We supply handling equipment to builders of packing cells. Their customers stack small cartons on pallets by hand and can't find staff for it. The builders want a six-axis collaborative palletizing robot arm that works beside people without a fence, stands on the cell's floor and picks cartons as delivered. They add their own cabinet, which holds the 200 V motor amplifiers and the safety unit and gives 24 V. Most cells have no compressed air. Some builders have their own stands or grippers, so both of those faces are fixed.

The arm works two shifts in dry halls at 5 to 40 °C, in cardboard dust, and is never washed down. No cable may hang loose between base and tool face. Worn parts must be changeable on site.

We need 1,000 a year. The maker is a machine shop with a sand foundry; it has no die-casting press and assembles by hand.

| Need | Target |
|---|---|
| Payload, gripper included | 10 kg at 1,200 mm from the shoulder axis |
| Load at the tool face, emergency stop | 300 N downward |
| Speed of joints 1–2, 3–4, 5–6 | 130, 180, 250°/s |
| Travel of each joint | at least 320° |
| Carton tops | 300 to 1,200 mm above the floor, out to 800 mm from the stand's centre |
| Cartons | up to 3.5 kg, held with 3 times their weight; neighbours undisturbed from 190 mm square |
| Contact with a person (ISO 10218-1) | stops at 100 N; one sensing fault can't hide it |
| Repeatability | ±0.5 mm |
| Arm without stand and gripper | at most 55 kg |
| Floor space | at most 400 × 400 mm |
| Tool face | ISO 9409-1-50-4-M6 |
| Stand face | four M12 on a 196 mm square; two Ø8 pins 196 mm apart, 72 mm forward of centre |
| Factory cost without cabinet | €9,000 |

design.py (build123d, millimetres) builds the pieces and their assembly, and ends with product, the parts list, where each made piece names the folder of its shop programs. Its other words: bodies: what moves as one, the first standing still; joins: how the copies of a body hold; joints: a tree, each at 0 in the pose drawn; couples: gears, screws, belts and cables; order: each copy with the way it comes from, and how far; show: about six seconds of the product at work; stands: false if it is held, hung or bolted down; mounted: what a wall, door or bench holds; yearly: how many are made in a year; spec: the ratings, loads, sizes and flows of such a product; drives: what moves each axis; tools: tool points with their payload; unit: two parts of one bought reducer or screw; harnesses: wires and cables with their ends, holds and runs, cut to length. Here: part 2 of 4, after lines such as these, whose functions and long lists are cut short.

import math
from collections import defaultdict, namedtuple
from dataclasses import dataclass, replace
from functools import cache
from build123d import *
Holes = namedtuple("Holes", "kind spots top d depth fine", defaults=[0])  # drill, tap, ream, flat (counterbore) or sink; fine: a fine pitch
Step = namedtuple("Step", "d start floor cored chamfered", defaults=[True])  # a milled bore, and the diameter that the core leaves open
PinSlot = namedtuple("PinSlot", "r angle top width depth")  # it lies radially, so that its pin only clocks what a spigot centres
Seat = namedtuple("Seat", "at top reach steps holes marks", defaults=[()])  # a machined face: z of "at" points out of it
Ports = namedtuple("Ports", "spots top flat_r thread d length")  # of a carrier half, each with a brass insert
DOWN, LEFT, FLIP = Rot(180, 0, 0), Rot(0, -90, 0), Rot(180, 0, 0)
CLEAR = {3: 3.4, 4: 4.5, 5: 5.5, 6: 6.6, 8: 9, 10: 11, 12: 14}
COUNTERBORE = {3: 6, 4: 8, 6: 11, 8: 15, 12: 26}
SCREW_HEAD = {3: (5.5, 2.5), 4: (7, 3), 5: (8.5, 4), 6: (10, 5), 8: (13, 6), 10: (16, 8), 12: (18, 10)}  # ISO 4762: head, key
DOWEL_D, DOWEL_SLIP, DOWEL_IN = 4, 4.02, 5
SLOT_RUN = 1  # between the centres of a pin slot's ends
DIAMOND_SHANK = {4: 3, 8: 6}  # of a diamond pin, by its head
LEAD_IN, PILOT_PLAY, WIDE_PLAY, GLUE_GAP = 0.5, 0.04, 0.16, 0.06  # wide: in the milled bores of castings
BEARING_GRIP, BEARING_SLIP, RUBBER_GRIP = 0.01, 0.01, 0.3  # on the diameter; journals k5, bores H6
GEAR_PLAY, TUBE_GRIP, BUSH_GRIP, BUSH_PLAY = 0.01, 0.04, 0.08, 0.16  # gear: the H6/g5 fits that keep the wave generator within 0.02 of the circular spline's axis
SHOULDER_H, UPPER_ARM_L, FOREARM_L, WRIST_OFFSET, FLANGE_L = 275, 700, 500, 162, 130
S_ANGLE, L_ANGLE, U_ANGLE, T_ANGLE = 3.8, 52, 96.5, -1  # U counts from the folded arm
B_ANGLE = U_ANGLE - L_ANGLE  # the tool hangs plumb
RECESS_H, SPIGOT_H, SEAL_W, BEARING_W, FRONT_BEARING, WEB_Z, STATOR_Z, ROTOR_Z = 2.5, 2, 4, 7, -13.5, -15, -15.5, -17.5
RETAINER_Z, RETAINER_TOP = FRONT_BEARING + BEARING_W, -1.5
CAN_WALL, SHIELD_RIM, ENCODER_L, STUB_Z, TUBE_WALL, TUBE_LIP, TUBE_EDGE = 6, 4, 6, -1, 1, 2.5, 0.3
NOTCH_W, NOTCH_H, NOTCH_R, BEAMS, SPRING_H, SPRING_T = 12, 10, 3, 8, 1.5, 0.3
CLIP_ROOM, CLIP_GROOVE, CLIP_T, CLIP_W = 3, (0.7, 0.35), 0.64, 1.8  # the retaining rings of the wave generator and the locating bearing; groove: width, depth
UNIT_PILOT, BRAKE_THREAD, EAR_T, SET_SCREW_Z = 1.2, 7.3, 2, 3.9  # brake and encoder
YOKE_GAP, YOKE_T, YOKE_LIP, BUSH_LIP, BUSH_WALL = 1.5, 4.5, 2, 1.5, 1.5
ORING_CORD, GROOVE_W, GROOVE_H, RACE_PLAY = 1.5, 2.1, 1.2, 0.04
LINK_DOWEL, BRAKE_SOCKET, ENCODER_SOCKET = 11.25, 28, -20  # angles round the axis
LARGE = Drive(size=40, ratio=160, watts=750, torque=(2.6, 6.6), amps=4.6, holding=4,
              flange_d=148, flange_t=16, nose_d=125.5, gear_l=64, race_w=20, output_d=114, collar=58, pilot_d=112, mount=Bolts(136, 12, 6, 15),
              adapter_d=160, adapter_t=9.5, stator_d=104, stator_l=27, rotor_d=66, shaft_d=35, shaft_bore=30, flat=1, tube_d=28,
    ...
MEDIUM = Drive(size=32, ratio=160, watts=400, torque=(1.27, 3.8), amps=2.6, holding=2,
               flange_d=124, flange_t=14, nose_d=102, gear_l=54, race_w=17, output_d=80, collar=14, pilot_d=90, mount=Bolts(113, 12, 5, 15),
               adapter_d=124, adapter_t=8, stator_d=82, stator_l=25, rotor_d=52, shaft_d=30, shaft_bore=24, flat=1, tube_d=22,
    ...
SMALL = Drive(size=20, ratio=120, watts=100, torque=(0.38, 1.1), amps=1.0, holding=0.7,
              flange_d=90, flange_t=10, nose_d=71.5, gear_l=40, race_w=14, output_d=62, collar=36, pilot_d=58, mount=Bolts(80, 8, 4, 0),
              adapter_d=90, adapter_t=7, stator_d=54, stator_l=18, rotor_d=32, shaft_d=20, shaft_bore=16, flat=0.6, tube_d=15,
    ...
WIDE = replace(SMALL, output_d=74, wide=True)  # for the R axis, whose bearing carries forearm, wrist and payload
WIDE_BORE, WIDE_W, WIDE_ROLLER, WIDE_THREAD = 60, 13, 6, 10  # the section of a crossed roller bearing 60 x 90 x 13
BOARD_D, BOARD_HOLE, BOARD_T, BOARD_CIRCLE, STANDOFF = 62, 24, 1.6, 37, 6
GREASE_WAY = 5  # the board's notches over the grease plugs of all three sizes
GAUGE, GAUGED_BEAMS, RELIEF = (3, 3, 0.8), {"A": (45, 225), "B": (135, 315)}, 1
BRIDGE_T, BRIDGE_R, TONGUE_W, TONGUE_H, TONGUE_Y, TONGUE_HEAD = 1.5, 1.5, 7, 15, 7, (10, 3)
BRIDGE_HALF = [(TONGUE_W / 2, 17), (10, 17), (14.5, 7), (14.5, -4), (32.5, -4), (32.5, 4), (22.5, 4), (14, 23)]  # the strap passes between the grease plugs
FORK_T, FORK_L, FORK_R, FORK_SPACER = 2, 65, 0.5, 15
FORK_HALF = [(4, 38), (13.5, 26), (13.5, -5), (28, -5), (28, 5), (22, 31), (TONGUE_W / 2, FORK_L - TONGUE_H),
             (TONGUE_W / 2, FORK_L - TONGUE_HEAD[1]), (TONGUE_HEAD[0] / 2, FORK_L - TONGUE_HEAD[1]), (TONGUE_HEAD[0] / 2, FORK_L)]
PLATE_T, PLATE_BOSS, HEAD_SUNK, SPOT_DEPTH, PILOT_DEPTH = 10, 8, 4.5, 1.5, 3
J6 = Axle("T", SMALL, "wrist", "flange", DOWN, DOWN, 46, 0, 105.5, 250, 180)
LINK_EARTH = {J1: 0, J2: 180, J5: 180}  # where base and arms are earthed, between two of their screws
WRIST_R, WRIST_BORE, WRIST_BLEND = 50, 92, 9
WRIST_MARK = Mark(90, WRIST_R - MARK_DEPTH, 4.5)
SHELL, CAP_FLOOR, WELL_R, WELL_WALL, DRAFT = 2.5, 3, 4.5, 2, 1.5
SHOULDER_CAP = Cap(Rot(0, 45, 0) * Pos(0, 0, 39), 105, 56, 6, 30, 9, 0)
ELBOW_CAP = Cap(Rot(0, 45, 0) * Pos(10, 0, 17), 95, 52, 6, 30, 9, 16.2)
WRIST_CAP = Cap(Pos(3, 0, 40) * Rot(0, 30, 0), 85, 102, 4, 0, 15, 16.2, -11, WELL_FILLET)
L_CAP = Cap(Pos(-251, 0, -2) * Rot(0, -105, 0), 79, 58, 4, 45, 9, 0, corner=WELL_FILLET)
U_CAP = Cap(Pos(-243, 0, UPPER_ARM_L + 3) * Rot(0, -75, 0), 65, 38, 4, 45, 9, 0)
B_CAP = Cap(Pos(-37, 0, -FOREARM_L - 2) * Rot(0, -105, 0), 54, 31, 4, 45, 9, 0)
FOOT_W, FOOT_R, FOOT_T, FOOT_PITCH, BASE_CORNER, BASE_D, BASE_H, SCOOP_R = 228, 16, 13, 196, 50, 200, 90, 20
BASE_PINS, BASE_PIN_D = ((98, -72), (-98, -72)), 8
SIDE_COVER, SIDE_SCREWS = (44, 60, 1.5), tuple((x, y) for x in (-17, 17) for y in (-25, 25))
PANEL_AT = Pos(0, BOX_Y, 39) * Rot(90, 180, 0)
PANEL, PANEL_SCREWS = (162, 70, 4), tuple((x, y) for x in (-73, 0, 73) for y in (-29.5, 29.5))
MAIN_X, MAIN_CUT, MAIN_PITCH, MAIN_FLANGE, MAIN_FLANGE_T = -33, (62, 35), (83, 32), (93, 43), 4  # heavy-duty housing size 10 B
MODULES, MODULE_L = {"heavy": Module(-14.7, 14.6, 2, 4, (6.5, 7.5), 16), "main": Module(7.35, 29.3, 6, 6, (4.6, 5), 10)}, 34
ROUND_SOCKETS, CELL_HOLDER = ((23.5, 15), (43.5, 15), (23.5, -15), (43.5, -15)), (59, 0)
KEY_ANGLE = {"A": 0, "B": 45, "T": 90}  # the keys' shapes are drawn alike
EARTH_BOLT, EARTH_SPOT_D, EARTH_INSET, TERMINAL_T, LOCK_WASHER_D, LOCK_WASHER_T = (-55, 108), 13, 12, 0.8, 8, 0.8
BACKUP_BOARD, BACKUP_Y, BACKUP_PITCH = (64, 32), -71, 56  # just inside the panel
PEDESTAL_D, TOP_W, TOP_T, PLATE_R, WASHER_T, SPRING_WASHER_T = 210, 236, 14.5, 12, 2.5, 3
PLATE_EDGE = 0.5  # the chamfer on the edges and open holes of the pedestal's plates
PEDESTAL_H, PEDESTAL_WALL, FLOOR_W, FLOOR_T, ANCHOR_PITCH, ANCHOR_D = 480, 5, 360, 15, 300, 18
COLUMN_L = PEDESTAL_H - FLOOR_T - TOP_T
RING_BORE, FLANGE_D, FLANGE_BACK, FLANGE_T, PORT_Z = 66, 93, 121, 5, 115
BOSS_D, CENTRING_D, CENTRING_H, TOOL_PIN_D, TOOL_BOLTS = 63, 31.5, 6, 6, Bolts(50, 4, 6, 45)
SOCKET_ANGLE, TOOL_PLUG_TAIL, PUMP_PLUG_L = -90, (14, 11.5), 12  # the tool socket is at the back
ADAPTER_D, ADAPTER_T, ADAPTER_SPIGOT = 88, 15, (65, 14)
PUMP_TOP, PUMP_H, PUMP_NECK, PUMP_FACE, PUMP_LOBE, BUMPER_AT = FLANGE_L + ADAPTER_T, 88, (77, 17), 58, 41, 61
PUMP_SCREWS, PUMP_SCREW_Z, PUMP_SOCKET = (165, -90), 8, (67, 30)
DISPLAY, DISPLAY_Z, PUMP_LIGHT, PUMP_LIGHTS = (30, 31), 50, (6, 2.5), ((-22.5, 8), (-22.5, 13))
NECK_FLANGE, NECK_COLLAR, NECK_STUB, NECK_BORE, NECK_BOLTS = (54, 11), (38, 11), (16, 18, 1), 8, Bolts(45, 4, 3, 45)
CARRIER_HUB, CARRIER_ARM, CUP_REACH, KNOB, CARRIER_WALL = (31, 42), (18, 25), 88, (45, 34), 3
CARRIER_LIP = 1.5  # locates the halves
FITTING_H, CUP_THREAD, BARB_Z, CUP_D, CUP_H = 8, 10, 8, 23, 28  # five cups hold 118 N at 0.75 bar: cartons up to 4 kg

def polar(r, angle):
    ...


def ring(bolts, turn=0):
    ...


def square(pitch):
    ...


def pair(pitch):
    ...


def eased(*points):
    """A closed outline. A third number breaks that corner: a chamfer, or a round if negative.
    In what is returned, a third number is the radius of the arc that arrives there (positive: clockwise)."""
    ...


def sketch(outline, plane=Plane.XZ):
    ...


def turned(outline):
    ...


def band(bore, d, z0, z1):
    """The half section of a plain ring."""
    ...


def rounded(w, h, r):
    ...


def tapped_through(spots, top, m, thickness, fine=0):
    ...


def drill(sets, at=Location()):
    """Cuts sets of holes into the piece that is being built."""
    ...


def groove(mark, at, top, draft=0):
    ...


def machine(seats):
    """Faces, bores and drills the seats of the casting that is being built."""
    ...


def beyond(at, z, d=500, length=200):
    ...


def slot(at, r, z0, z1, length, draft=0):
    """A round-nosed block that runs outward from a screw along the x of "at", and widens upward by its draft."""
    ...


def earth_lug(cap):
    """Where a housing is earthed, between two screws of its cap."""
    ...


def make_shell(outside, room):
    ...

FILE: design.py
def retainer_section(d):
    """It clamps the locating bearing's outer ring and carries the lip seal."""
    r, seal, floor = (d.retainer_d - PILOT_PLAY) / 2, d.seal_d / 2, RETAINER_TOP - SEAL_W
    return eased((seal, RETAINER_TOP, 0.3), (r, RETAINER_TOP), (r, RETAINER_Z, LEAD_IN), (seal - 0.7, RETAINER_Z), (seal - 0.7, floor), (seal, floor))


def retainer_holes(d):
    return Holes("drill", ring(d.retainer), RETAINER_TOP, CLEAR[3], RETAINER_TOP - RETAINER_Z + 0.5), Holes("sink", ring(d.retainer), RETAINER_TOP, 6.74, 3.37)


def make_retainer(d):
    return make_round(retainer_section(d), retainer_holes(d))


def yoke_outline(d, grown=0):
    x, r = d.tube_d / 2 + 5.5 + grown, d.brake_d / 2 + 2 + grown
    y = math.sqrt(r * r - x * x)
    return [(x, -y, -r), (x, y), (-x, y, -r), (-x, -y)]


def yoke_seats(d):
    """Toward the brake, on which its lips centre it; and from behind, for the bush."""
    top, bush = d.brake_end + YOKE_LIP, d.tube_d + 2 * BUSH_WALL
    bores = (Step(bush, top, d.yoke_end - 0.5, 0, False), Step(d.encoder_d + 2, top, d.yoke_face, bush, False), Step(d.brake_d + PILOT_PLAY, top, d.brake_end, d.encoder_d + 2))
    return (Seat(Location(), top, 0, bores, (Holes("drill", ring(d.yoke), d.brake_end, CLEAR[3], d.brake_end - d.yoke_end + 0.5),)),
            Seat(FLIP, -d.yoke_end, 0, (Step(bush + 2 * BUSH_WALL + 0.4, -d.yoke_end, -d.yoke_end - BUSH_LIP, bush, False),), ()))


def make_tube_yoke(d):
    """It straddles the encoder without touching it, and carries the cable tube's rear bush and the harness's anchor.
    The hollow shaft ends in its open gap, so that nothing which seeps along the tube reaches encoder or brake."""
    with BuildPart() as part:
        extrude(sketch(yoke_outline(d), Plane.XY.offset(d.yoke_end)), d.brake_end + YOKE_LIP - d.yoke_end, dir=(0, 0, 1))
        machine(yoke_seats(d))
    return part.part


def tube_bush_section(d):
    """The tube turns in it, and its round lip covers the tube's edge."""
    way, bore, r = d.tube_d / 2 - TUBE_WALL, (d.tube_d + BUSH_PLAY) / 2, d.tube_d / 2 + BUSH_WALL
    return eased((bore, YOKE_T, LEAD_IN), (r + BUSH_GRIP / 2, YOKE_T, 0.3), (r + BUSH_GRIP / 2, BUSH_LIP), (r + BUSH_WALL, BUSH_LIP), (r + BUSH_WALL, 0),
                 (way, 0, -1.3), (way, BUSH_LIP), (bore, BUSH_LIP))


def make_tube_bush(d):
    return make_round(tube_bush_section(d))


def end_shield_section(d):
    """Its bore is the brake's pilot."""
    spigot, rim, boss, bearing, bore = (v / 2 for v in (d.stator_d - PILOT_PLAY, d.can_d - 0.4, d.brake_d - 1, d.bearing_d + BEARING_SLIP, d.abutment_d))
    face, back = d.can_end + SPIGOT_H, d.can_end - SHIELD_RIM
    return eased((bearing, face, LEAD_IN), (spigot, face, LEAD_IN), (spigot, d.can_end), (rim, d.can_end), (rim, back, 0.3), (boss, back),
                 (boss, d.shield_end, 0.3), (bore, d.shield_end), (bore, d.spring_floor), (bearing, d.spring_floor))


def notch_floor(d):
    return d.stator_d / 2 + 0.3


def end_shield_holes(d):
    face = d.can_end + SPIGOT_H
    return Holes("drill", ring(d.shield), d.can_end, CLEAR[3], SHIELD_RIM + 0.5), tapped_through(ring(d.brake), face, 3, face - d.shield_end)


def make_end_shield(d):
    with BuildPart() as part:
        revolve(sketch(end_shield_section(d)), Axis.Z)
        with BuildSketch(Plane.XY.offset(d.can_end)):  # for the stator's leads
            with Locations((notch_floor(d) + CAN_WALL, 0)):
                RectangleRounded(2 * CAN_WALL, NOTCH_W, NOTCH_R)
        extrude(amount=-SHIELD_RIM, mode=Mode.SUBTRACT)
        drill(end_shield_holes(d))
    return part.part


def input_shaft_section(d, stock=0):
    """stock: what is left on the journals and stubs for grinding."""
    bore, stub, r, shoulder = d.shaft_bore / 2, (d.stub_d - GEAR_PLAY) / 2 + stock, d.shaft_d / 2, d.rear_bearing + BEARING_W
    seat, nose = r + BEARING_GRIP / 2 + stock, shaft_flats(d)[0][1]
    return eased((bore, nose), (stub, nose, 0.3 + stock), (stub, STUB_Z), (seat, STUB_Z, 0.3), (seat, FRONT_BEARING), (r + 2, FRONT_BEARING),
                 (r + 2, ROTOR_Z), (r + 1, ROTOR_Z), (r + 1, shoulder, 0.3), (seat, shoulder), (seat, d.shield_end, 0.3), (stub, d.shield_end),
                 (stub, d.shaft_end, 0.3 + stock), (bore, d.shaft_end))


def shaft_flats(d):
    return (STUB_Z, d.flange_t + CLIP_ROOM - 0.5), (d.shield_end, d.shaft_end)


def clip_grooves(d):
    """Floor diameter and rear flank: in front of the wave generator, and of the locating bearing's inner ring, where the ring takes the thrust of braking."""
    return (d.stub_d - 2 * CLIP_GROOVE[1], d.flange_t), (d.shaft_d - 2 * CLIP_GROOVE[1], RETAINER_Z)


def make_input_shaft(d):
    with BuildPart() as part:
        revolve(sketch(input_shaft_section(d)), Axis.Z)
        for floor, z in clip_grooves(d):
            revolve(sketch(band(floor, d.bearing_d, z, z + CLIP_GROOVE[0])), Axis.Z, mode=Mode.SUBTRACT)
        for shoulder, end in shaft_flats(d):
            with Locations((d.stub_d / 2, 0, (shoulder + end) / 2)):
                Box(2 * d.flat, d.stub_d, abs(end - shoulder), mode=Mode.SUBTRACT)
    return part.part


def torque_sensor_section(d):
    """The beams' underside is one shallow cone from the hub's face to the ring, with no step across it."""
    way, tube, spigot, rim = d.tube_d / 2 - TUBE_WALL, (d.tube_d - TUBE_GRIP) / 2, (d.spigot_d - PILOT_PLAY) / 2, (d.sensor_d - WIDE_PLAY) / 2
    return eased((d.recess_d / 2, d.ring_t, LEAD_IN), (rim, d.ring_t, LEAD_IN), (rim, RELIEF, LEAD_IN), (d.window_r + d.root_r, RELIEF), (d.land_r, 0), (spigot, 0), (spigot, -SPIGOT_H, LEAD_IN),
                 (tube, -SPIGOT_H, LEAD_IN), (tube, d.hub_t - TUBE_LIP), (way, d.hub_t - TUBE_LIP), (way, d.hub_t, -2), (d.recess_d / 2, d.hub_t))


def hub_dowel(d):
    return polar(d.hub.circle / 2, 2 * d.hub.first),


def hub_pin_at(d):
    """The spigot centres the sensor in the gear's ring, and a diamond pin clocks it; its x is radial, its z points into the gear."""
    return Pos(*hub_dowel(d)[0], DOWEL_D) * Rot(0, 0, 2 * d.hub.first) * FLIP


def grease_ports(d):
    return tuple(polar(d.hub.circle / 2, a - 2 * d.hub.first) for a in (0, 180))


def torque_sensor_holes(d):
    """In the hub, and in the ring."""
    turned_round = (Holes("drill", ring(d.mount), d.ring_t, CLEAR[d.link.m], d.ring_t),) if d.size == WIDE.size else ()  # for the forearm's screws
    return ((Holes("drill", ring(d.hub), d.hub_t, CLEAR[d.hub.m], d.hub_t + 0.5), Holes("flat", ring(d.hub), d.hub_t, SCREW_HEAD[d.hub.m][0] + 0.5, d.hub_t - d.hub_grip),
             Holes("ream", hub_dowel(d), d.hub_t, DIAMOND_SHANK[DOWEL_D], d.hub_t + 0.5),
             tapped_through(grease_ports(d), d.hub_t, 4, d.hub_t), Holes("tap", pair(BOARD_CIRCLE), d.hub_t, 3, 6)),
            (tapped_through(ring(d.link), d.ring_t, d.link.m, d.ring_t - 1), Holes("ream", (polar(d.link.circle / 2, LINK_DOWEL),), d.ring_t, DOWEL_D, DOWEL_IN + 1),
             *turned_round))


def touching(d, r):
    """The centres of two circles of radius r on the flank of the first beam: at the hub's boss, and at the ring."""
    (x, y), side = polar(d.boss[0], 180 / BEAMS), d.beam_w / 2 + r
    return (x + math.sqrt((d.boss[1] + r) ** 2 - (y - side) ** 2), side), (math.sqrt((d.window_r - r) ** 2 - side ** 2), side)


def sensor_window(d, corner, inset=0):
    """The opening between two beams, of which the first lies on +x. It goes round a hub screw."""
    (inner, outer), boss, r = map(Vector, touching(d, corner)), Vector(polar(d.boss[0], 180 / BEAMS)), corner - inset
    near = [inner + (boss - inner).normalized() * r, inner - Vector(0, r), outer - Vector(0, r), outer + outer.normalized() * r]
    far = [Vector(p.X, -p.Y).rotate(Axis.Z, 360 / BEAMS) for p in reversed(near)]
    arcs = ((d.boss[1] + inset,), (-r,), (), (-r,), (inset - d.window_r,), (-r,), (), (-r,))
    return [(p.X, p.Y, *arc) for p, arc in zip(near + far, arcs)]


def make_torque_sensor(d):
    with BuildPart() as part:
        revolve(sketch(torque_sensor_section(d)), Axis.Z)
        for k in range(BEAMS):
            extrude(Rot(0, 0, 360 * k / BEAMS) * sketch(sensor_window(d, d.root_r), Plane.XY), d.ring_t, dir=(0, 0, 1), mode=Mode.SUBTRACT)
        for holes in torque_sensor_holes(d):
            drill(holes)
    return part.part


def cable_tube_section(d, stock=0):
    return eased(*((*corner, TUBE_EDGE) for corner in band(d.tube_d - 2 * TUBE_WALL, d.tube_d + 2 * stock, 0, d.tube_l)))


def make_cable_tube(d):
    return turned(cable_tube_section(d))


BRIDGE_SLOTS = tuple(zip(pair(BOARD_CIRCLE), pair(LARGE.yoke_circle)))  # one bridge fits the posts on a board and every yoke
FORK_OUTLINE = eased(*((x * side, y, -FORK_R) for side in (1, -1) for x, y in FORK_HALF[::side]))
FORK_HOLES = Holes("flat", pair(SMALL.yoke_circle), FORK_T, CLEAR[3], FORK_T)


def make_cable_bridge():
    """A strap that goes round the harness; the harness is tied to its upturned tongue."""
    outer = BRIDGE_R + BRIDGE_T
    half = [(TONGUE_W / 2, TONGUE_Y + outer), *BRIDGE_HALF]
    bend = [(TONGUE_Y + outer, 0), (TONGUE_Y, outer, outer), (TONGUE_Y, TONGUE_H), (TONGUE_Y + BRIDGE_T, TONGUE_H), (TONGUE_Y + BRIDGE_T, outer),
            (TONGUE_Y + outer, BRIDGE_T, -BRIDGE_R)]
    with BuildPart() as part:
        extrude(sketch(half + [(-x, y) for x, y in reversed(half)], Plane.XY), BRIDGE_T, dir=(0, 0, 1))
        extrude(sketch(bend, Plane.YZ), TONGUE_W / 2, both=True)
        with Locations((0, TONGUE_Y + BRIDGE_T / 2, TONGUE_H - TONGUE_HEAD[1] / 2)):
            Box(TONGUE_HEAD[0], BRIDGE_T, TONGUE_HEAD[1])
        with BuildSketch():
            for (x0, _), (x1, _) in BRIDGE_SLOTS:
                SlotCenterPoint(((x0 + x1) / 2, 0), (x1, 0), CLEAR[3])
        extrude(amount=BRIDGE_T, mode=Mode.SUBTRACT)
    return part.part


def make_cable_fork():
    """The harness rises between its legs, bends over in a free arc, and is tied to its tongue."""
    with BuildPart() as part:
        extrude(sketch(FORK_OUTLINE, Plane.XY), FORK_T, dir=(0, 0, 1))
        drill([FORK_HOLES])
    return part.part


def grease_notches():
    """The round end of each notch; its x points to the nearer edge of the board."""
    return [Pos(x, y) * Rot(0, 0, math.degrees(math.atan2(y, x)) + turn) for d, turn in ((MEDIUM, 0), (SMALL, 180)) for x, y in grease_ports(d)]


def make_sensor_board():
    with BuildPart() as part:
        revolve(sketch(band(BOARD_HOLE, BOARD_D, 0, BOARD_T)), Axis.Z)
        add([slot(at, GREASE_WAY / 2, -1, BOARD_T + 1, GREASE_WAY) for at in grease_notches()], mode=Mode.SUBTRACT)
        drill([Holes("drill", pair(BOARD_CIRCLE), BOARD_T, 3.2, 2 * BOARD_T)])
    return part.part


def make_backup_board():
    with BuildPart() as part:
        Box(*BACKUP_BOARD, BOARD_T, align=(Align.CENTER, Align.CENTER, Align.MIN))
        drill([Holes("drill", pair(BACKUP_PITCH), BOARD_T, 3.2, 2 * BOARD_T)])
    return part.part


# ---- Bought pieces of a drive
def keyed_bore(d, shoulder):
    """Cuts the bore, with its flat, by which a hub sits on the input shaft."""
    with BuildSketch(mode=Mode.PRIVATE) as bore:
        Circle(d.stub_d / 2)
        with Locations((d.stub_d / 2 + GEAR_PLAY, 0)):
            Rectangle(2 * d.flat, d.stub_d, mode=Mode.SUBTRACT)
    extrude(bore.sketch, 100, both=True, mode=Mode.SUBTRACT)
    r = d.stub_d / 2
    revolve(sketch([(r - 1.2, shoulder - 1.5), (r + 0.3, shoulder), (r - 1.2, shoulder + 1.5)]), Axis.Z, mode=Mode.SUBTRACT)


def make_circular_spline(d):
    teeth, pilot, groove = d.pitch_d / 2 + 0.3, (d.pilot_d - GEAR_PLAY) / 2, d.oring_d / 2 - 0.2
    with BuildPart() as part:
        revolve(sketch(eased((teeth, -SPIGOT_H), (pilot, -SPIGOT_H, LEAD_IN), (pilot, 0), (groove, 0), (groove, GROOVE_H), (groove + GROOVE_W, GROOVE_H), (groove + GROOVE_W, 0),
                             (d.flange_d / 2, 0), (d.flange_d / 2, d.flange_t, LEAD_IN), (teeth, d.flange_t))), Axis.Z)
        drill([Holes("drill", ring(d.mount), d.flange_t, CLEAR[d.mount.m], d.flange_t + 1)])
    return part.part


def race_z(d):
    return d.collar - WIDE_W / 2 if d.wide else d.gear_l - 0.6 * d.race_w


def raceway(d, play):
    r, z, roller = d.output_d / 2 + play, race_z(d), WIDE_ROLLER / math.sqrt(2) if d.wide else d.race_w / 4
    return [(r, z - roller), (r + roller, z), (r, z + roller)]


def make_roller_outer_ring(d):
    """Round a wide raceway it has the flange's diameter, and the mounting screws pass through it."""
    room, bore, back = max(d.pitch_d / 2 + 4, d.output_d / 2 + 0.5), d.output_d / 2 + RACE_PLAY, d.gear_l - d.race_w
    with BuildPart() as part:
        revolve(sketch(eased((room, d.flange_t), (room, back), (bore, back), *raceway(d, RACE_PLAY), (bore, d.gear_l - 1),
                             (d.nose_d / 2, d.gear_l - 1, 1), (d.nose_d / 2, d.flange_t))), Axis.Z)
        if d.collar > d.flange_t:
            revolve(sketch(band(d.nose_d - 1, d.flange_d, d.flange_t, d.collar)), Axis.Z)
            drill([Holes("drill", ring(d.mount), d.collar, CLEAR[d.mount.m], d.collar)])
    return part.part


def make_wide_outer_ring(d):
    """Its tapped holes end short of the raceway, round which the ring is unbroken."""
    room, bore, back = d.pitch_d / 2 + 4, d.output_d / 2 + RACE_PLAY, d.collar - WIDE_W - 0.5
    section = eased((room, d.flange_t), (room, back), (bore, back), *raceway(d, RACE_PLAY), (bore, d.collar), (d.flange_d / 2, d.collar, 1), (d.flange_d / 2, d.flange_t))
    with BuildPart() as part:
        revolve(sketch(section), Axis.Z)
        drill([Holes("flat", ring(d.mount), d.flange_t + WIDE_THREAD, d.mount.m, WIDE_THREAD)])
    return part.part


def make_roller_inner_ring(d):
    bore, r, back, neck = d.tube_d / 2 + 0.2, d.output_d / 2, d.gear_l - d.race_w, WIDE_BORE / 2
    rim = [(r, back), *raceway(d, 0), (r, d.gear_l)]
    if d.wide:  # set back round the cup, clear of the heads of the forearm's screws
        rim = [(neck, back), (neck, d.collar - WIDE_W), (r, d.collar - WIDE_W), *raceway(d, 0), (r, d.collar), (neck, d.collar), (neck, d.gear_l)]
    with BuildPart() as part:
        revolve(sketch([(bore, back), *rim, (d.spigot_d / 2 + LEAD_IN, d.gear_l),
                        (d.spigot_d / 2, d.gear_l - LEAD_IN), (d.spigot_d / 2, d.gear_l - RECESS_H), (bore, d.gear_l - RECESS_H)]), Axis.Z)
        drill([Holes("flat", ring(d.hub), d.gear_l, d.hub.m, d.race_w - 2), Holes("flat", hub_dowel(d), d.gear_l, DOWEL_D, DOWEL_IN),
               Holes("flat", grease_ports(d), d.gear_l, 3, d.race_w)])
    return part.part


def make_flexspline(d):
    r, boss, floor = d.pitch_d / 2, d.hub.circle / 2 - 3, d.gear_l - d.race_w
    return turned([(r, 0), (r, floor - 2), (boss, floor - 2), (boss, floor), (d.tube_d / 2 + 0.5, floor), (d.tube_d / 2 + 0.5, floor - 4), (boss, floor - 4),
                   (boss, floor - 2.8), (r - 0.8, floor - 2.8), (r - 0.8, 0)])


def make_wave_generator(d):
    r, hub_r, balls = d.pitch_d / 2 - 0.9, d.shaft_d / 2 + 4, d.size / 5  # the oval is drawn round
    seal, floor, nose = d.tube_seal_d / 2, d.flange_t + CLIP_ROOM, d.flange_t + CLIP_ROOM + SEAL_W + LEAD_IN
    with BuildPart() as part:
        revolve(sketch([(0, STUB_Z), (hub_r, STUB_Z), (hub_r, 3), (r - balls, 3), (r - balls, 0.5), (r, 0.5), (r, d.flange_t - 1), (r - balls, d.flange_t - 1),
                        (r - balls, d.flange_t - 3), (hub_r, d.flange_t - 3), (hub_r, nose), (seal + LEAD_IN, nose), (seal, nose - LEAD_IN),
                        (seal, floor), (seal - 0.7, floor), (seal - 0.7, d.flange_t), (0, d.flange_t)]), Axis.Z)
        keyed_bore(d, STUB_Z)
    return part.part


def make_retaining_ring(shaft_d):
    bore = shaft_d - 2 * CLIP_GROOVE[1]
    with BuildPart() as part:
        revolve(sketch(band(bore, bore + 2 * CLIP_W, 0, CLIP_T)), Axis.Z, 345)
    return part.part


def sockets(d):
    """The mouths of a drive's sockets; z points out of each."""
    return {name: Rot(0, 0, angle) * Pos(r, 0, z) * Rot(0, 90, 90) for name, angle, r, z in (
        ("brake", BRAKE_SOCKET, d.brake_d / 2 + 5, d.brake_end + 4), ("encoder", ENCODER_SOCKET, d.encoder_d / 2 + 3.5, d.encoder_end + 3))}


def header(at, w, h, depth):
    """Adds a shrouded socket, which its plug enters by depth, to the piece that is being built."""
    extrude(Plane(at) * Face.make_rect(w, h), -depth - 2)
    extrude(Plane(at) * Face.make_rect(w - 1.2, h - 1.2), -depth, mode=Mode.SUBTRACT)


def motor_leads(d):
    """Where the stator's leads leave it, backward and within the can's diameter."""
    return Pos((d.stator_d + CAN_WALL) / 2, 0, d.can_end + 1) * FLIP * Rot(0, 0, 90)


def make_stator(d):
    r, gap = (d.stator_d - GLUE_GAP) / 2, d.rotor_d / 2 + 0.5
    with BuildPart() as part:
        revolve(sketch(eased((r, STATOR_Z, LEAD_IN), (r, d.stator_end), (gap, d.stator_end, 2), (gap, STATOR_Z, 2))), Axis.Z)
        extrude(Plane(motor_leads(d)) * Face.make_rect(NOTCH_W - 3, CAN_WALL - 2), 3 - NOTCH_H)  # the potted lead-out
        with Locations((r, 0, d.stator_end + 2.5)):
            Box(4, NOTCH_W - 3, 5)
    return part.part


def make_rotor(d):
    bore, r = (d.shaft_d + 2 + GLUE_GAP) / 2, d.rotor_d / 2
    with BuildPart() as part:
        revolve(sketch(eased((bore, ROTOR_Z, LEAD_IN), (r, ROTOR_Z), (r, d.stator_end + 2), (bore, d.stator_end + 2))), Axis.Z)
        with PolarLocations(d.rotor_d / 2, 10):
            Box(4, 1.2, 200, mode=Mode.SUBTRACT)  # between the magnets
    return part.part


def make_brake(d):
    """A spigot centres it in the end shield; the recess in its back centres the encoder."""
    bore, pocket, spigot, recess, z = d.shaft_d / 2 + 2.5, d.brake_d / 2 - 8, (d.abutment_d - PILOT_PLAY) / 2, d.encoder_d / 2, d.shield_end
    with BuildPart() as part:
        revolve(sketch(eased((bore, z + UNIT_PILOT), (spigot, z + UNIT_PILOT, 0.3), (spigot, z), (d.brake_d / 2, z), (d.brake_d / 2, d.brake_end), (recess, d.brake_end),
                             (recess, d.brake_end + UNIT_PILOT), (bore, d.brake_end + UNIT_PILOT), (bore, z - 4.2), (pocket, z - 4.2), (pocket, z - 1.8), (bore, z - 1.8))), Axis.Z)
        header(sockets(d)["brake"], 7.4, 6, 4.5)
        drill([Holes("flat", ring(d.brake), z, CLEAR[3], d.brake_l), Holes("flat", ring(d.brake), z - 6, COUNTERBORE[3], d.brake_l),
               Holes("flat", ring(d.ears) + ring(d.yoke), d.brake_end + BRAKE_THREAD, 3, BRAKE_THREAD)])
    return part.part


def make_disc(d, disc_d, z0, z1, face, thickness):
    with BuildPart() as part:
        revolve(sketch(band(0, d.shaft_d + 4, z0, z1)), Axis.Z)
        revolve(sketch(band(0, disc_d, face - thickness, face)), Axis.Z)
        keyed_bore(d, z1)
    return part.part


def make_brake_disc(d):
    return make_disc(d, d.brake_d - 17, d.brake_end, d.shield_end, d.shield_end - 2, 2)


def set_screw_at(d):
    """On the encoder's hub, over the shaft's flat."""
    return radial(0, d.stub_d / 2 - d.flat + 3, d.brake_end - SET_SCREW_Z)

def make_encoder(d):
    """The case lifts off its disc; a key reaches the hub's set screw through its side."""
    bore, pocket, r, z = d.shaft_d / 2 + 2.5, d.shaft_d / 2 + 5.5, (d.encoder_d - PILOT_PLAY) / 2, d.brake_end
    with BuildPart() as part:
        revolve(sketch(eased((pocket, z + UNIT_PILOT - 0.1), (r, z + UNIT_PILOT - 0.1, 0.3), (r, d.encoder_end), (bore, d.encoder_end), (bore, z - 1.8), (pocket, z - 1.8))), Axis.Z)
        add([slot(Rot(0, 0, d.ears.first + a) * Pos(-d.ears.circle / 2, 0), 3.2, z - EAR_T, z, 4.5) for a in (0, 180)])
        header(sockets(d)["encoder"], 11.4, 5.6, 3)
        drill([Holes("flat", ring(d.ears), z, CLEAR[3], EAR_T)])
        drill([Holes("flat", ((0, 0),), 6, 3.2, 6)], Rot(0, 0, 180) * set_screw_at(d))
    return part.part


def make_encoder_disc(d):
    disc = make_disc(d, d.shaft_d + 10, d.shaft_end, d.brake_end, d.brake_end - 0.3, 1)
    with BuildPart() as part:
        add(disc)
        drill([Holes("flat", ((0, 0),), 1, 3, 4.5)], set_screw_at(d))
    return part.part


def ball_track(r):
    return [(r, BEARING_W / 2 - 1), (r - 0.8, BEARING_W / 2), (r, BEARING_W / 2 + 1)]  # balls and cage are drawn with the outer ring


def make_bearing_inner(d):
    bore, race = d.shaft_d / 2, d.shaft_d / 2 + 2
    return turned(eased((bore, 0, 0.3), (race, 0), *ball_track(race), (race, BEARING_W), (bore, BEARING_W, 0.3)))


def make_bearing_outer(d):
    shield, race, r = d.shaft_d / 2 + 2.04, d.bearing_d / 2 - 2, d.bearing_d / 2
    return turned(eased((race, 0), (r, 0, 0.3), (r, BEARING_W, 0.3), (race, BEARING_W), (race, BEARING_W - 0.5), (shield, BEARING_W - 0.5),
                        *reversed(ball_track(shield)), (shield, 0.5), (race, 0.5)))


def make_wave_spring(d):
    """Its waves are drawn 0.1 into the bearing and into the end shield."""
    chord, rise, bows = (d.bearing_d - 2) / d.waves, (SPRING_H - SPRING_T) / 2 + 0.1, d.waves + 1
    bow = (chord ** 2 / 4 + rise ** 2) / (2 * rise)
    sides = [[(way * chord * (k - bows / 2), (SPRING_H + way * SPRING_T) / 2, *[way ** bows * bow * (-1) ** (k + 1)] * bool(k)) for k in range(bows + 1)] for way in (1, -1)]
    with BuildPart() as part:
        revolve(sketch(band(d.bearing_d - 3.6, d.bearing_d - 0.4, -1, SPRING_H + 1)), Axis.Z)
        extrude(sketch(sum(sides, [])), d.bearing_d, both=True, mode=Mode.INTERSECT)
    return part.part


def make_lip_seal(shaft_d, d):
    lip, r = (shaft_d - RUBBER_GRIP) / 2, (d + RUBBER_GRIP) / 2
    return turned(eased((lip + 0.8, 0), (r, 0, 0.3), (r, SEAL_W), (r - 1, SEAL_W), (r - 1, 1), (lip + 1.4, 1), (lip + 0.8, 3.4), (lip, 3.4), (lip, 2.8)))


def make_oring(bore, cord):
    with BuildPart() as part:
        Torus((bore + cord) / 2, cord / 2)
    return part.part


def make_block(w, h, t):
    with BuildPart() as part:
        Box(w, h, t, align=(Align.CENTER, Align.CENTER, Align.MIN))
    return part.part


# ---- Pedestal and connector panel
TOP_HOLES = (tapped_through(square(FOOT_PITCH), TOP_T, 12, TOP_T), *(Holes("ream", (spot,), TOP_T, d, TOP_T + 1) for spot, d in zip(BASE_PINS, (BASE_PIN_D, DIAMOND_SHANK[BASE_PIN_D]))))
FLOOR_HOLES = (Holes("drill", (*square(ANCHOR_PITCH), (0, 0)), FLOOR_T, ANCHOR_D, FLOOR_T + 1),)  # M16 anchors, and a vent for welding
MAIN_SCREWS = tuple((MAIN_X + x * MAIN_PITCH[0] / 2, y * MAIN_PITCH[1] / 2) for x, y in square(2))
PANEL_HOLES = (Holes("flat", PANEL_SCREWS, PANEL[2], CLEAR[4], PANEL[2]), tapped_through(MAIN_SCREWS, PANEL[2], 4, PANEL[2]),
               *(tapped_through(spots, PANEL[2], m, PANEL[2], 1) for spots, m in ((ROUND_SOCKETS, 12), ((CELL_HOLDER,), 18))))


def make_pedestal_plate(width, thickness, holes, open_z):
    """open_z: the face toward the tube, where the holes' mouths lie open to the hand."""
    with BuildPart() as part:
        with BuildSketch():
            RectangleRounded(width, width, PLATE_R)
        extrude(amount=thickness)
        chamfer(part.edges().filter_by(Plane.XY), PLATE_EDGE)
        drill(holes)
        face, = part.faces().filter_by_position(Axis.Z, open_z - 0.1, open_z + 0.1)
        chamfer([edge for mouth in face.inner_wires() for edge in mouth.edges()], PLATE_EDGE)
    return part.part


def make_pedestal_tube():
    return turned(band(PEDESTAL_D - 2 * PEDESTAL_WALL, PEDESTAL_D, 0, COLUMN_L))


def make_side_cover():
    with BuildPart() as part:
        with BuildSketch():
            RectangleRounded(*SIDE_COVER[:2], 4)
            with Locations(*SIDE_SCREWS):
                Circle(CLEAR[3] / 2, mode=Mode.SUBTRACT)
        extrude(amount=SIDE_COVER[2])
    return part.part


def make_connector_panel():
    with BuildPart() as part:
        with BuildSketch():
            RectangleRounded(*PANEL[:2], 4)
            with Locations((MAIN_X, 0)):
                RectangleRounded(*MAIN_CUT, 2, mode=Mode.SUBTRACT)
        extrude(amount=PANEL[2])
        drill(PANEL_HOLES)
    return part.part


# ---- Tool flange and gripper; z runs from the wrist toward the cups
def radial(angle, r, z):
    return Rot(0, 0, angle) * Pos(r, 0, z) * Rot(0, 90, 0)


RING_SECTION = eased((FLANGE_D / 2, FLANGE_BACK + FLANGE_T - 0.5, 0.3), (WRIST_R, FLANGE_BACK + FLANGE_T - 0.5, -2.5), (WRIST_R, J6.seam, 0.3), (SMALL.sensor_d / 2, J6.seam),
                     (SMALL.sensor_d / 2, J6.ring), ((SMALL.recess_d - PILOT_PLAY) / 2, J6.ring), ((SMALL.recess_d - PILOT_PLAY) / 2, J6.ring - SPIGOT_H, LEAD_IN),
                     (RING_BORE / 2, J6.ring - SPIGOT_H), (RING_BORE / 2, FLANGE_BACK), (FLANGE_D / 2, FLANGE_BACK))
FLANGE_SLOT = PinSlot(SMALL.link.circle / 2, LINK_DOWEL + J6.clock, FLANGE_BACK + FLANGE_T, DOWEL_D + PILOT_PLAY, FLANGE_T + 0.5)  # for the sensor's dowel, which passes the ring with play
RING_HOLES = (Holes("drill", (*ring(SMALL.link), polar(FLANGE_SLOT.r, FLANGE_SLOT.angle)), FLANGE_BACK, CLEAR[4], FLANGE_BACK - J6.ring + 0.5),)
RING_RIM = Seat(FLIP, -J6.seam, 0, (), (), (WRIST_MARK._replace(angle=-WRIST_MARK.angle),))
TOOL_SOCKET_AT = radial(SOCKET_ANGLE, WRIST_R, PORT_Z)
RING_PORTS = ((TOOL_SOCKET_AT, tapped_through(((0, 0),), 0, 8, WRIST_R - RING_BORE / 2, 1)),)
FLANGE_SECTION = eased((CENTRING_D / 2, FLANGE_L, LEAD_IN), (BOSS_D / 2, FLANGE_L, LEAD_IN), (BOSS_D / 2, FLANGE_BACK + FLANGE_T),
                       ((FLANGE_D - PILOT_PLAY) / 2, FLANGE_BACK + FLANGE_T, 0.3), ((FLANGE_D - PILOT_PLAY) / 2, FLANGE_BACK, LEAD_IN), (0, FLANGE_BACK),
                       (0, FLANGE_L - CENTRING_H), (CENTRING_D / 2, FLANGE_L - CENTRING_H))
TOOL_PIN = ((TOOL_BOLTS.circle / 2, 0),)
FLANGE_HOLES = (tapped_through(ring(TOOL_BOLTS), FLANGE_L, 6, FLANGE_L - FLANGE_BACK), Holes("ream", TOOL_PIN, FLANGE_L, TOOL_PIN_D, 6),
                Holes("drill", ring(SMALL.link), FLANGE_BACK + FLANGE_T, CLEAR[4], FLANGE_T + 0.5), Holes("sink", ring(SMALL.link), FLANGE_BACK + FLANGE_T, 9, 4.5))
ADAPTER_END = ADAPTER_T + ADAPTER_SPIGOT[1]
ADAPTER_SECTION = eased((10, ADAPTER_END), (ADAPTER_SPIGOT[0] / 2 - 0.05, ADAPTER_END, 1), (ADAPTER_SPIGOT[0] / 2 - 0.05, ADAPTER_T), (ADAPTER_D / 2, ADAPTER_T, -6),
                        (ADAPTER_D / 2, 0, -3), ((CENTRING_D - PILOT_PLAY) / 2, 0), ((CENTRING_D - PILOT_PLAY) / 2, -4, LEAD_IN), (10, -4))
ADAPTER_FLOOR = 8
ADAPTER_HOLES = (Holes("flat", ring(TOOL_BOLTS) + TOOL_PIN, ADAPTER_END, COUNTERBORE[6], ADAPTER_END - ADAPTER_FLOOR),
                 Holes("drill", ring(TOOL_BOLTS), ADAPTER_FLOOR, CLEAR[6], ADAPTER_FLOOR + 0.5))
ADAPTER_SLOT = PinSlot(TOOL_BOLTS.circle / 2, 0, 0, TOOL_PIN_D + PILOT_PLAY, ADAPTER_FLOOR + 0.5)  # from the flange's side, for the pin of ISO 9409-1
ADAPTER_PORTS = tuple((radial(angle, ADAPTER_SPIGOT[0] / 2, ADAPTER_T + PUMP_SCREW_Z), Holes("tap", ((0, 0),), 0, 4, 11)) for angle in PUMP_SCREWS)
LEAD_CLIP_AT, LEAD_CLIP_T, LEAD_LOOP, LEAD_D = radial(-15, ADAPTER_D / 2 - 1, 9), 2, (6.5, 3.5), 4  # the clip for the pump's lead, on a milled flat
ADAPTER_PORTS += ((LEAD_CLIP_AT, Holes("flat", ((0, 0),), 2, 20, 2)), (LEAD_CLIP_AT, Holes("tap", ((0, 0),), 0, 3, 7)))
NECK_END = NECK_FLANGE[1] + NECK_COLLAR[1]
NECK_RELIEF = (14.4, 2)
NECK_SECTION = eased((NECK_BORE / 2, NECK_END + NECK_STUB[1]), (NECK_STUB[0] / 2, NECK_END + NECK_STUB[1], 1), (NECK_STUB[0] / 2, NECK_END), (NECK_COLLAR[0] / 2, NECK_END, LEAD_IN),
                     (NECK_COLLAR[0] / 2, NECK_FLANGE[1]), (NECK_FLANGE[0] / 2, NECK_FLANGE[1], LEAD_IN), (NECK_FLANGE[0] / 2, 0, LEAD_IN), (NECK_BORE / 2, 0))
NECK_HOLES = (Holes("flat", ring(NECK_BOLTS), NECK_FLANGE[1], COUNTERBORE[3], 5), Holes("drill", ring(NECK_BOLTS), NECK_FLANGE[1] - 5, CLEAR[3], NECK_FLANGE[1] - 4.5))
CUP_SPOTS = ((0, 0), *(polar(CUP_REACH, 45 + 90 * k) for k in range(4)))
CARRIER_TOP = Ports(((0, 0),), CARRIER_ARM[1], 8, NECK_STUB[0], 20, NECK_STUB[1])
CARRIER_BOTTOM = Ports(CUP_SPOTS, CARRIER_HUB[1] - CARRIER_ARM[1], 12, CUP_THREAD, 14, 10)


def make_round(section, holes=(), ports=()):
    with BuildPart() as part:
        revolve(sketch(section), Axis.Z)
        if holes:
            drill(holes)
        for at, port in ports:
            drill([port], at)
    return part.part


def make_slotted(blank, s, at=Location()):
    with BuildPart() as part:
        add(blank)
        with BuildSketch(Plane(at).offset(s.top)):
            with PolarLocations(s.r, 1, s.angle):
                SlotCenterToCenter(SLOT_RUN, s.width)
        extrude(amount=-s.depth, mode=Mode.SUBTRACT)
    return part.part


def make_flange_ring():
    blank = make_round(RING_SECTION, RING_HOLES, RING_PORTS)
    with BuildPart() as part:
        add(blank)
        add(groove(*RING_RIM.marks, RING_RIM.at, RING_RIM.top), mode=Mode.SUBTRACT)
    return part.part


def make_tool_flange():
    return make_slotted(make_round(FLANGE_SECTION, FLANGE_HOLES), FLANGE_SLOT)


def make_gripper_adapter():
    return make_slotted(make_round(ADAPTER_SECTION, ADAPTER_HOLES, ADAPTER_PORTS), ADAPTER_SLOT, FLIP)


def make_gripper_neck():
    with BuildPart() as part:
        revolve(sketch(NECK_SECTION), Axis.Z)
        revolve(sketch(band(NECK_RELIEF[0], NECK_COLLAR[0], NECK_END, NECK_END + NECK_RELIEF[1])), Axis.Z, mode=Mode.SUBTRACT)
        drill(NECK_HOLES)
    return part.part


def carrier_solid(height, flat_r, wall):
    """One half of the cup carrier, from its parting: hub, two crossed tubes and four hexagon knobs."""
    lean, (knob_d, knob_h) = math.tan(math.radians(DRAFT)), KNOB
    r, top, hub_r = knob_d / 2 - wall, knob_h / 2 - wall, CARRIER_HUB[0] / 2 - wall
    with BuildPart(mode=Mode.PRIVATE) as knob:
        revolve(sketch([(0, 0), (r, 0), (r - 0.3, 7 - wall / 3), (flat_r - wall / 3, top, wall - 22), (0, top)]), Axis.Z)
        with BuildSketch():
            RegularPolygon(r - 2, 6, major_radius=False, rotation=30)
        extrude(amount=knob_h, taper=DRAFT, mode=Mode.INTERSECT)
    with BuildPart(mode=Mode.PRIVATE) as part:
        revolve(sketch(eased((0, 0), (hub_r, 0), (hub_r - lean * height, height - wall, -1), (0, height - wall))), Axis.Z)
        with PolarLocations(CUP_REACH, 4, 45):
            add(knob.part)
        with PolarLocations(CUP_REACH / 2, 4, 45):
            Cylinder(CARRIER_ARM[0] / 2 - wall, CUP_REACH - CARRIER_ARM[0] - 1, rotation=(0, 90, 0))
        split(bisect_by=Plane.XY)
    return part.part


def insert_tip(ports):
    return ports.d / 2 - (ports.length - GROOVE_H) * math.tan(math.radians(1))


def carrier_sides(ports):
    """The outside of a half with its ports, and the air room in it, which leaves a boss behind each port. The bottom's lip enters the top."""
    r, top, boss = ports.d / 2, ports.top, ports.top - ports.length
    plan = lambda wall: carrier_solid(top, ports.flat_r, wall).faces().sort_by(Axis.Z)[0]
    with BuildPart(mode=Mode.PRIVATE) as outside:
        add(carrier_solid(top, ports.flat_r, 0))
        with Locations(*ports.spots):
            add(turned([(0, boss), (insert_tip(ports), boss), (r, top - GROOVE_H), (r + GROOVE_W, top - GROOVE_H), (r + GROOVE_W, top), (0, top)]), mode=Mode.SUBTRACT)
        if ports is CARRIER_BOTTOM:
            extrude(plan(CARRIER_WALL / 2 + 0.1), CARRIER_LIP, dir=(0, 0, -1))
    with BuildPart(mode=Mode.PRIVATE) as room:
        add(carrier_solid(top, ports.flat_r, CARRIER_WALL))
        with Locations(*ports.spots):
            add(turned([(0, boss), (r + CARRIER_WALL, boss), (r + CARRIER_WALL + 0.3, top), (0, top)]), mode=Mode.SUBTRACT)
        if ports is CARRIER_BOTTOM:
            extrude(plan(CARRIER_WALL), CARRIER_LIP, dir=(0, 0, -1))
        else:
            extrude(plan(CARRIER_WALL / 2 - 0.1), CARRIER_LIP + 0.2, dir=(0, 0, 1))
    return outside.part, room.part


def make_carrier_half(ports):
    return make_shell(*carrier_sides(ports))


@cache
def pump_shape():
    with BuildPart(mode=Mode.PRIVATE) as part:
        with BuildSketch(Plane.XY.offset(PUMP_NECK[1])) as plan:
            RegularPolygon(2 * PUMP_FACE, 3, rotation=30)
            fillet(plan.vertices(), PUMP_LOBE)
        extrude(amount=PUMP_H - PUMP_NECK[1])
        fillet(part.edges().group_by(Axis.Z)[0], 11)
        fillet(part.edges().group_by(Axis.Z)[-1], 16)
    return part.part


def bumper_cut(angle):
    return beyond(radial(angle, BUMPER_AT, PUMP_H / 2), 0, 200, 40)


DISPLAY_AT = Pos(0, PUMP_FACE, DISPLAY_Z) * Rot(-90, 0, 0)
PUMP_SOCKET_AT = Pos(*polar(*PUMP_SOCKET), PUMP_NECK[1]) * FLIP


def make_vacuum_pump():
    r, h = PUMP_NECK[0] / 2, PUMP_NECK[1]
    with BuildPart() as part:
        add(pump_shape())
        revolve(sketch([(0, 0), (r, 0), (r, h - 8), (r + 8, h, 8), (0, h)]), Axis.Z)
        add([bumper_cut(a) for a in (30, 150, 270)], mode=Mode.SUBTRACT)
        revolve(sketch(eased((0, -1), (ADAPTER_SPIGOT[0] / 2 + 1.5, -1), (ADAPTER_SPIGOT[0] / 2, LEAD_IN), (ADAPTER_SPIGOT[0] / 2, ADAPTER_SPIGOT[1] + 1), (0, ADAPTER_SPIGOT[1] + 1))), Axis.Z, mode=Mode.SUBTRACT)
        with BuildSketch(Plane(DISPLAY_AT)):
            RectangleRounded(58, 45, 12)
            Rectangle(*DISPLAY, mode=Mode.SUBTRACT)
        extrude(amount=1)
        with BuildSketch(Plane(DISPLAY_AT)):  # the keys
            with Locations((-21.5, -11)):
                Circle(4)
            with Locations(Pos(21.5, 1) * Rot(0, 0, 90), Pos(21.5, -8) * Rot(0, 0, -90)):
                RegularPolygon(5, 3)
        extrude(amount=1.8)
        with BuildSketch(Plane(DISPLAY_AT)):  # the lenses of the two vacuum lights
            with Locations(*PUMP_LIGHTS):
                SlotOverall(*PUMP_LIGHT)
        extrude(amount=1.4)
        for angle in PUMP_SCREWS:
            drill([Holes("flat", ((0, 0),), 2, COUNTERBORE[4], 5), Holes("flat", ((0, 0),), 0, CLEAR[4], 8)], radial(angle, r, PUMP_SCREW_Z))
        drill([Holes("flat", ring(NECK_BOLTS), PUMP_H, 3, 8), Holes("flat", ((0, 0),), PUMP_H, NECK_BORE, 20)])
        revolve(sketch(band(19.6, 19.6 + 2 * GROOVE_W, PUMP_H - GROOVE_H, PUMP_H)), Axis.Z, mode=Mode.SUBTRACT)
    return part.part


def make_pump_bumper():
    with BuildPart() as part:
        add(pump_shape())
        add(bumper_cut(30), mode=Mode.INTERSECT)
    return part.part


def make_socket_bumper():
    bumper = make_pump_bumper()
    with BuildPart() as part:
        add(bumper)
        add(PUMP_SOCKET_AT * turned(band(0, 11.8, -12, 0)))
        drill([Holes("flat", ((0, 0),), 0, 8, 7)], PUMP_SOCKET_AT)
    return part.part


def make_suction_cup():
    r = CUP_D / 2
    return turned([(4.8, 0), (r - 0.5, 0), (r - 0.5, 11), (r + 0.5, 13), (r - 2, 16), (r, 19), (r - 2, 22), (r, CUP_H - 1), (r, CUP_H), (r - 1.5, CUP_H),
                   (r - 3.5, 22), (r - 1.8, 19), (r - 3.5, 16), (r - 2, 13), (6.5, BARB_Z), (4.8, BARB_Z)])


# ---- Standard parts and panel fittings
def make_fitting(section, across_flats=0, z0=0, z1=0, bore=0):
    """A turned part with a hexagon from z0 to z1."""
    with BuildPart() as part:
        revolve(sketch(section), Axis.Z)
        if across_flats:
            with BuildSketch(Plane.XY.offset(z0)):
                RegularPolygon(across_flats / 2, 6, major_radius=False)
            extrude(amount=z1 - z0)
        if bore:
            Cylinder(bore / 2, 200, mode=Mode.SUBTRACT)
    return part.part


def make_socket_screw(section, key, top, depth):
    with BuildPart() as part:
        revolve(sketch(section), Axis.Z)
        with BuildSketch(Plane.XY.offset(top)):
            RegularPolygon(key / 2, 6, major_radius=False)
        extrude(amount=-depth, mode=Mode.SUBTRACT)
    return part.part


def make_screw(m, length):
    head, key = SCREW_HEAD[m]
    return make_socket_screw(eased((0, -length), (m / 2, -length, 0.12 * m), (m / 2, 0), (head / 2, 0), (head / 2, m, 0.1 * m), (0, m)), key, m, 0.55 * m)


def make_earth_screw():
    with BuildPart() as part:
        add(Pos(0, 0, LOCK_WASHER_T) * make_screw(4, 8))
        revolve(sketch(band(0, LOCK_WASHER_D, 0, LOCK_WASHER_T)), Axis.Z)
    return part.part


def make_sunk_screw(m, length, key):
    return make_socket_screw(eased((0, -length), (m / 2, -length, m / 8), (m / 2, -0.62 * m), (1.12 * m, 0), (0, 0)), key, 0, 0.45 * m)


def make_set_screw(m, length):
    return make_socket_screw(eased((0, -length), (m / 2, -length, m / 8), (m / 2, 0), (0, 0)), m / 2, 0, 0.4 * length)


def make_diamond_pin(d):
    """Its head stands on the work, and is relieved toward the round pin or spigot, so that the two pitches may differ by 0.05."""
    shank, head, relieved, tip = (DIAMOND_SHANK[d] + 0.01) / 2, d / 2 - 0.01, 0.4 * d, 5 * d / 8
    with BuildPart() as part:
        revolve(sketch(eased((0, 0), (shank, 0, DIAMOND_SHANK[d] / 10), (shank, d), (head, d), (head, 2 * d, d / 10), (0, 2 * d))), Axis.Z)
        with BuildSketch(Plane.XY.offset(d)):
            Circle(d)
            Polygon((relieved, 0), (0, tip), (-relieved, 0), (0, -tip), align=None, mode=Mode.SUBTRACT)
        extrude(amount=d, mode=Mode.SUBTRACT)
    return part.part


def make_dowel(d, length):
    r = (d + 0.01) / 2  # m6 in H7; retaining compound secures it
    return turned(eased((0, 0), (r, 0, d / 10), (r, length, d / 10), (0, length)))


def make_nut(m, across_flats, height):
    return make_fitting(band(0, m, 0, height), across_flats, 0, height, m)


def make_spring_washer():
    with BuildPart() as part:
        revolve(sketch(band(12.2, 21, 0, SPRING_WASHER_T)), Axis.Z, 352)
    return part.part


def make_standoff(length):
    body = make_fitting(band(0, 3, -5, 0), 5.5, 0, length)
    with BuildPart() as part:
        add(body)
        drill([Holes("flat", ((0, 0),), length, 3, 5)])
    return part.part


def make_cable_bush():
    r, bore = SMALL.tube_d / 2 - TUBE_WALL, 1.75
    return turned(eased((bore, -6, 0.5), (r + RUBBER_GRIP, -6, 1), (r + RUBBER_GRIP, 0), (r + 2, 0), (r + 2, 2), (bore, 2, 0.5)))


def make_lamp():
    return turned([(0, -20), (8, -20), (8, 0), (11, 0), (11, 2), (0, 8, -13.1)])


def make_resume_switch():
    return turned(eased((0, -24), (8, -24), (8, 0), (11, 0), (11, 1.5, 1), (7, 1.5), (7, 2.5, 0.5), (0, 2.5)))


def make_main_socket():
    with BuildPart() as part:
        for (w, h), z0, z1, mode in ((MAIN_FLANGE, 0, MAIN_FLANGE_T, Mode.ADD), ((73, 43), MAIN_FLANGE_T, 27, Mode.ADD), ((65, 35), 15, 27, Mode.SUBTRACT), ((MAIN_CUT[0] - 1, MODULE_L), -10, 0, Mode.ADD)):
            extrude(sketch(rounded(w, h, 4), Plane.XY.offset(z0)), z1 - z0, dir=(0, 0, 1), mode=mode)
        for module in MODULES.values():
            with Locations((module.x, 0, 19)):
                Box(module.width, MODULE_L - 2, 8)
                with GridLocations(*module.pitch, module.columns, module.rows):
                    Cylinder(1.3, 8, mode=Mode.SUBTRACT)
        drill([Holes("flat", [(x - MAIN_X, y) for x, y in MAIN_SCREWS], MAIN_FLANGE_T, CLEAR[4], MAIN_FLANGE_T)])
    return part.part


def make_round_socket(pins, coding):
    """Its key and the number of its contacts let only its own plug in."""
    shell = make_fitting([(0, -12), (6, -12), (6, 13), (4.5, 13), (4.5, 5), (0, 5)], 14, 0, 3)
    with BuildPart() as part:
        add(shell)
        with Locations((0, 0, 8)):
            with PolarLocations(2.8, pins):
                Cylinder(0.3, 6)
            with PolarLocations(4.4, 1, KEY_ANGLE[coding]):
                Box(1.4, 1.4, 6)
    return part.part


def make_cell_holder():
    return turned(eased((0, -32), (9, -32), (9, 0), (11, 0), (11, 10, 1), (0, 10)))


def make_tool_socket():
    return make_fitting(band(0, 8, -15, 8), 10, 0, 2)


def make_tool_plug():
    with BuildPart() as part:
        revolve(sketch(eased((4, 0), (5.5, 0), (5.5, 17, -2), (0, 17), (0, 6), (4, 6))), Axis.Z)
        with Locations(radial(0, TOOL_PLUG_TAIL[0] / 2, TOOL_PLUG_TAIL[1])):
            Cylinder(4, TOOL_PLUG_TAIL[0])
    return part.part


def make_pump_plug():
    return turned(eased((0, -6), (4, -6), (4, 0), (6, 0), (6, PUMP_PLUG_L, 2), (0, PUMP_PLUG_L)))


def make_lead_clip():
    """The pump's lead snaps into its open loop."""
    x = LEAD_LOOP[0]
    with BuildPart() as part:
        with BuildSketch(Plane.XZ):
            with Locations((x / 2 - 0.5, LEAD_CLIP_T / 2)):
                Rectangle(x + 6, LEAD_CLIP_T)
            with Locations(LEAD_LOOP):
                Circle(LEAD_D / 2 + 1.2)
                Circle(LEAD_D / 2, mode=Mode.SUBTRACT)
                Rectangle(0.75 * LEAD_D, LEAD_D, align=(Align.CENTER, Align.MIN), mode=Mode.SUBTRACT)
        extrude(amount=3.5, both=True)
        drill([Holes("flat", ((0, 0),), LEAD_CLIP_T, CLEAR[3], LEAD_CLIP_T)])
    return part.part


def make_cup_fitting():
    r, tail, barb = CUP_THREAD / 2, -CARRIER_BOTTOM.length, FITTING_H + BARB_Z
    return make_fitting([(0, tail), (r, tail), (r, barb), (r + 0.8, barb), (r - 0.5, barb + 3), (0, barb + 3)], 19, 0, FITTING_H, 5)


def make_insert(ports):
    bore, r, knurl = ports.thread / 2, ports.d / 2, 0.04  # the knurl, which melts into the boss, is drawn smooth
    return turned([(bore, -ports.length), (insert_tip(ports) + knurl, -ports.length), (r + knurl, -GROOVE_H), (r + knurl, 0), (bore, 0)])


# ---- Where each copy lies, what holds it, and the steps that put it there
FRAME = {"base": Pos(0, 0, PEDESTAL_H)}
FRAME["shoulder"] = FRAME["base"] * Pos(0, 0, SHOULDER_H) * Rot(0, 0, S_ANGLE)
FRAME["upper arm"] = FRAME["shoulder"] * Rot(L_ANGLE, 0, 0)
FRAME["elbow"] = FRAME["forearm"] = FRAME["upper arm"] * Pos(0, 0, UPPER_ARM_L) * Rot(-U_ANGLE, 0, 0)
FRAME["wrist"] = FRAME["forearm"] * Pos(WRIST_OFFSET, 0, -FOREARM_L) * Rot(B_ANGLE, 0, 0)
FRAME["flange"] = FRAME["wrist"] * Rot(0, 0, T_ANGLE)
TOOL = FRAME["flange"] * DOWN
PUMP = TOOL * Pos(0, 0, PUMP_TOP)
PANEL_FACE = FRAME["base"] * PANEL_AT * Pos(0, 0, PANEL[2])
CASTINGS = {"base": "Base", "shoulder": "Shoulder housing", "upper arm": "Upper arm", "elbow": "Elbow housing", "forearm": "Forearm", "wrist": "Wrist housing"}
CAPS = {"Shoulder": (SHOULDER_CAP, "shoulder"), "Lower hub": (L_CAP, "upper arm"), "Upper hub": (U_CAP, "upper arm"),
        "Elbow": (ELBOW_CAP, "elbow"), "Forearm": (B_CAP, "forearm"), "Wrist": (WRIST_CAP, "wrist")}
EARTHS = {j.link: FRAME[j.link] * j.out * Rot(0, 0, angle) * Pos(j.drive.link.circle / 2, 0, j.back - SPOT_DEPTH) for j, angle in LINK_EARTH.items()}
EARTHS |= {body: FRAME[body] * cap.at * earth_lug(cap) for cap, body in CAPS.values() if body not in EARTHS}
PLACES, BODIES, JOINS, BENCH, FITTED = defaultdict(list), defaultdict(list, base=[]), [], [], defaultdict(dict)


def point(at, x=0, y=0, z=0):
    return [round(v, 3) for v in (at * Pos(x, y, z)).position]


def toward(at, x=0, y=0, z=1):
    return [round(v, 6) for v in ((at * Pos(x, y, z)).position - at.position).normalized()]


def put(piece, body, *places):
    names = [f"{piece}-{len(PLACES[piece]) + k + 1}" for k in range(len(places))]
    PLACES[piece] += places
    BODIES[body] += names
    return names
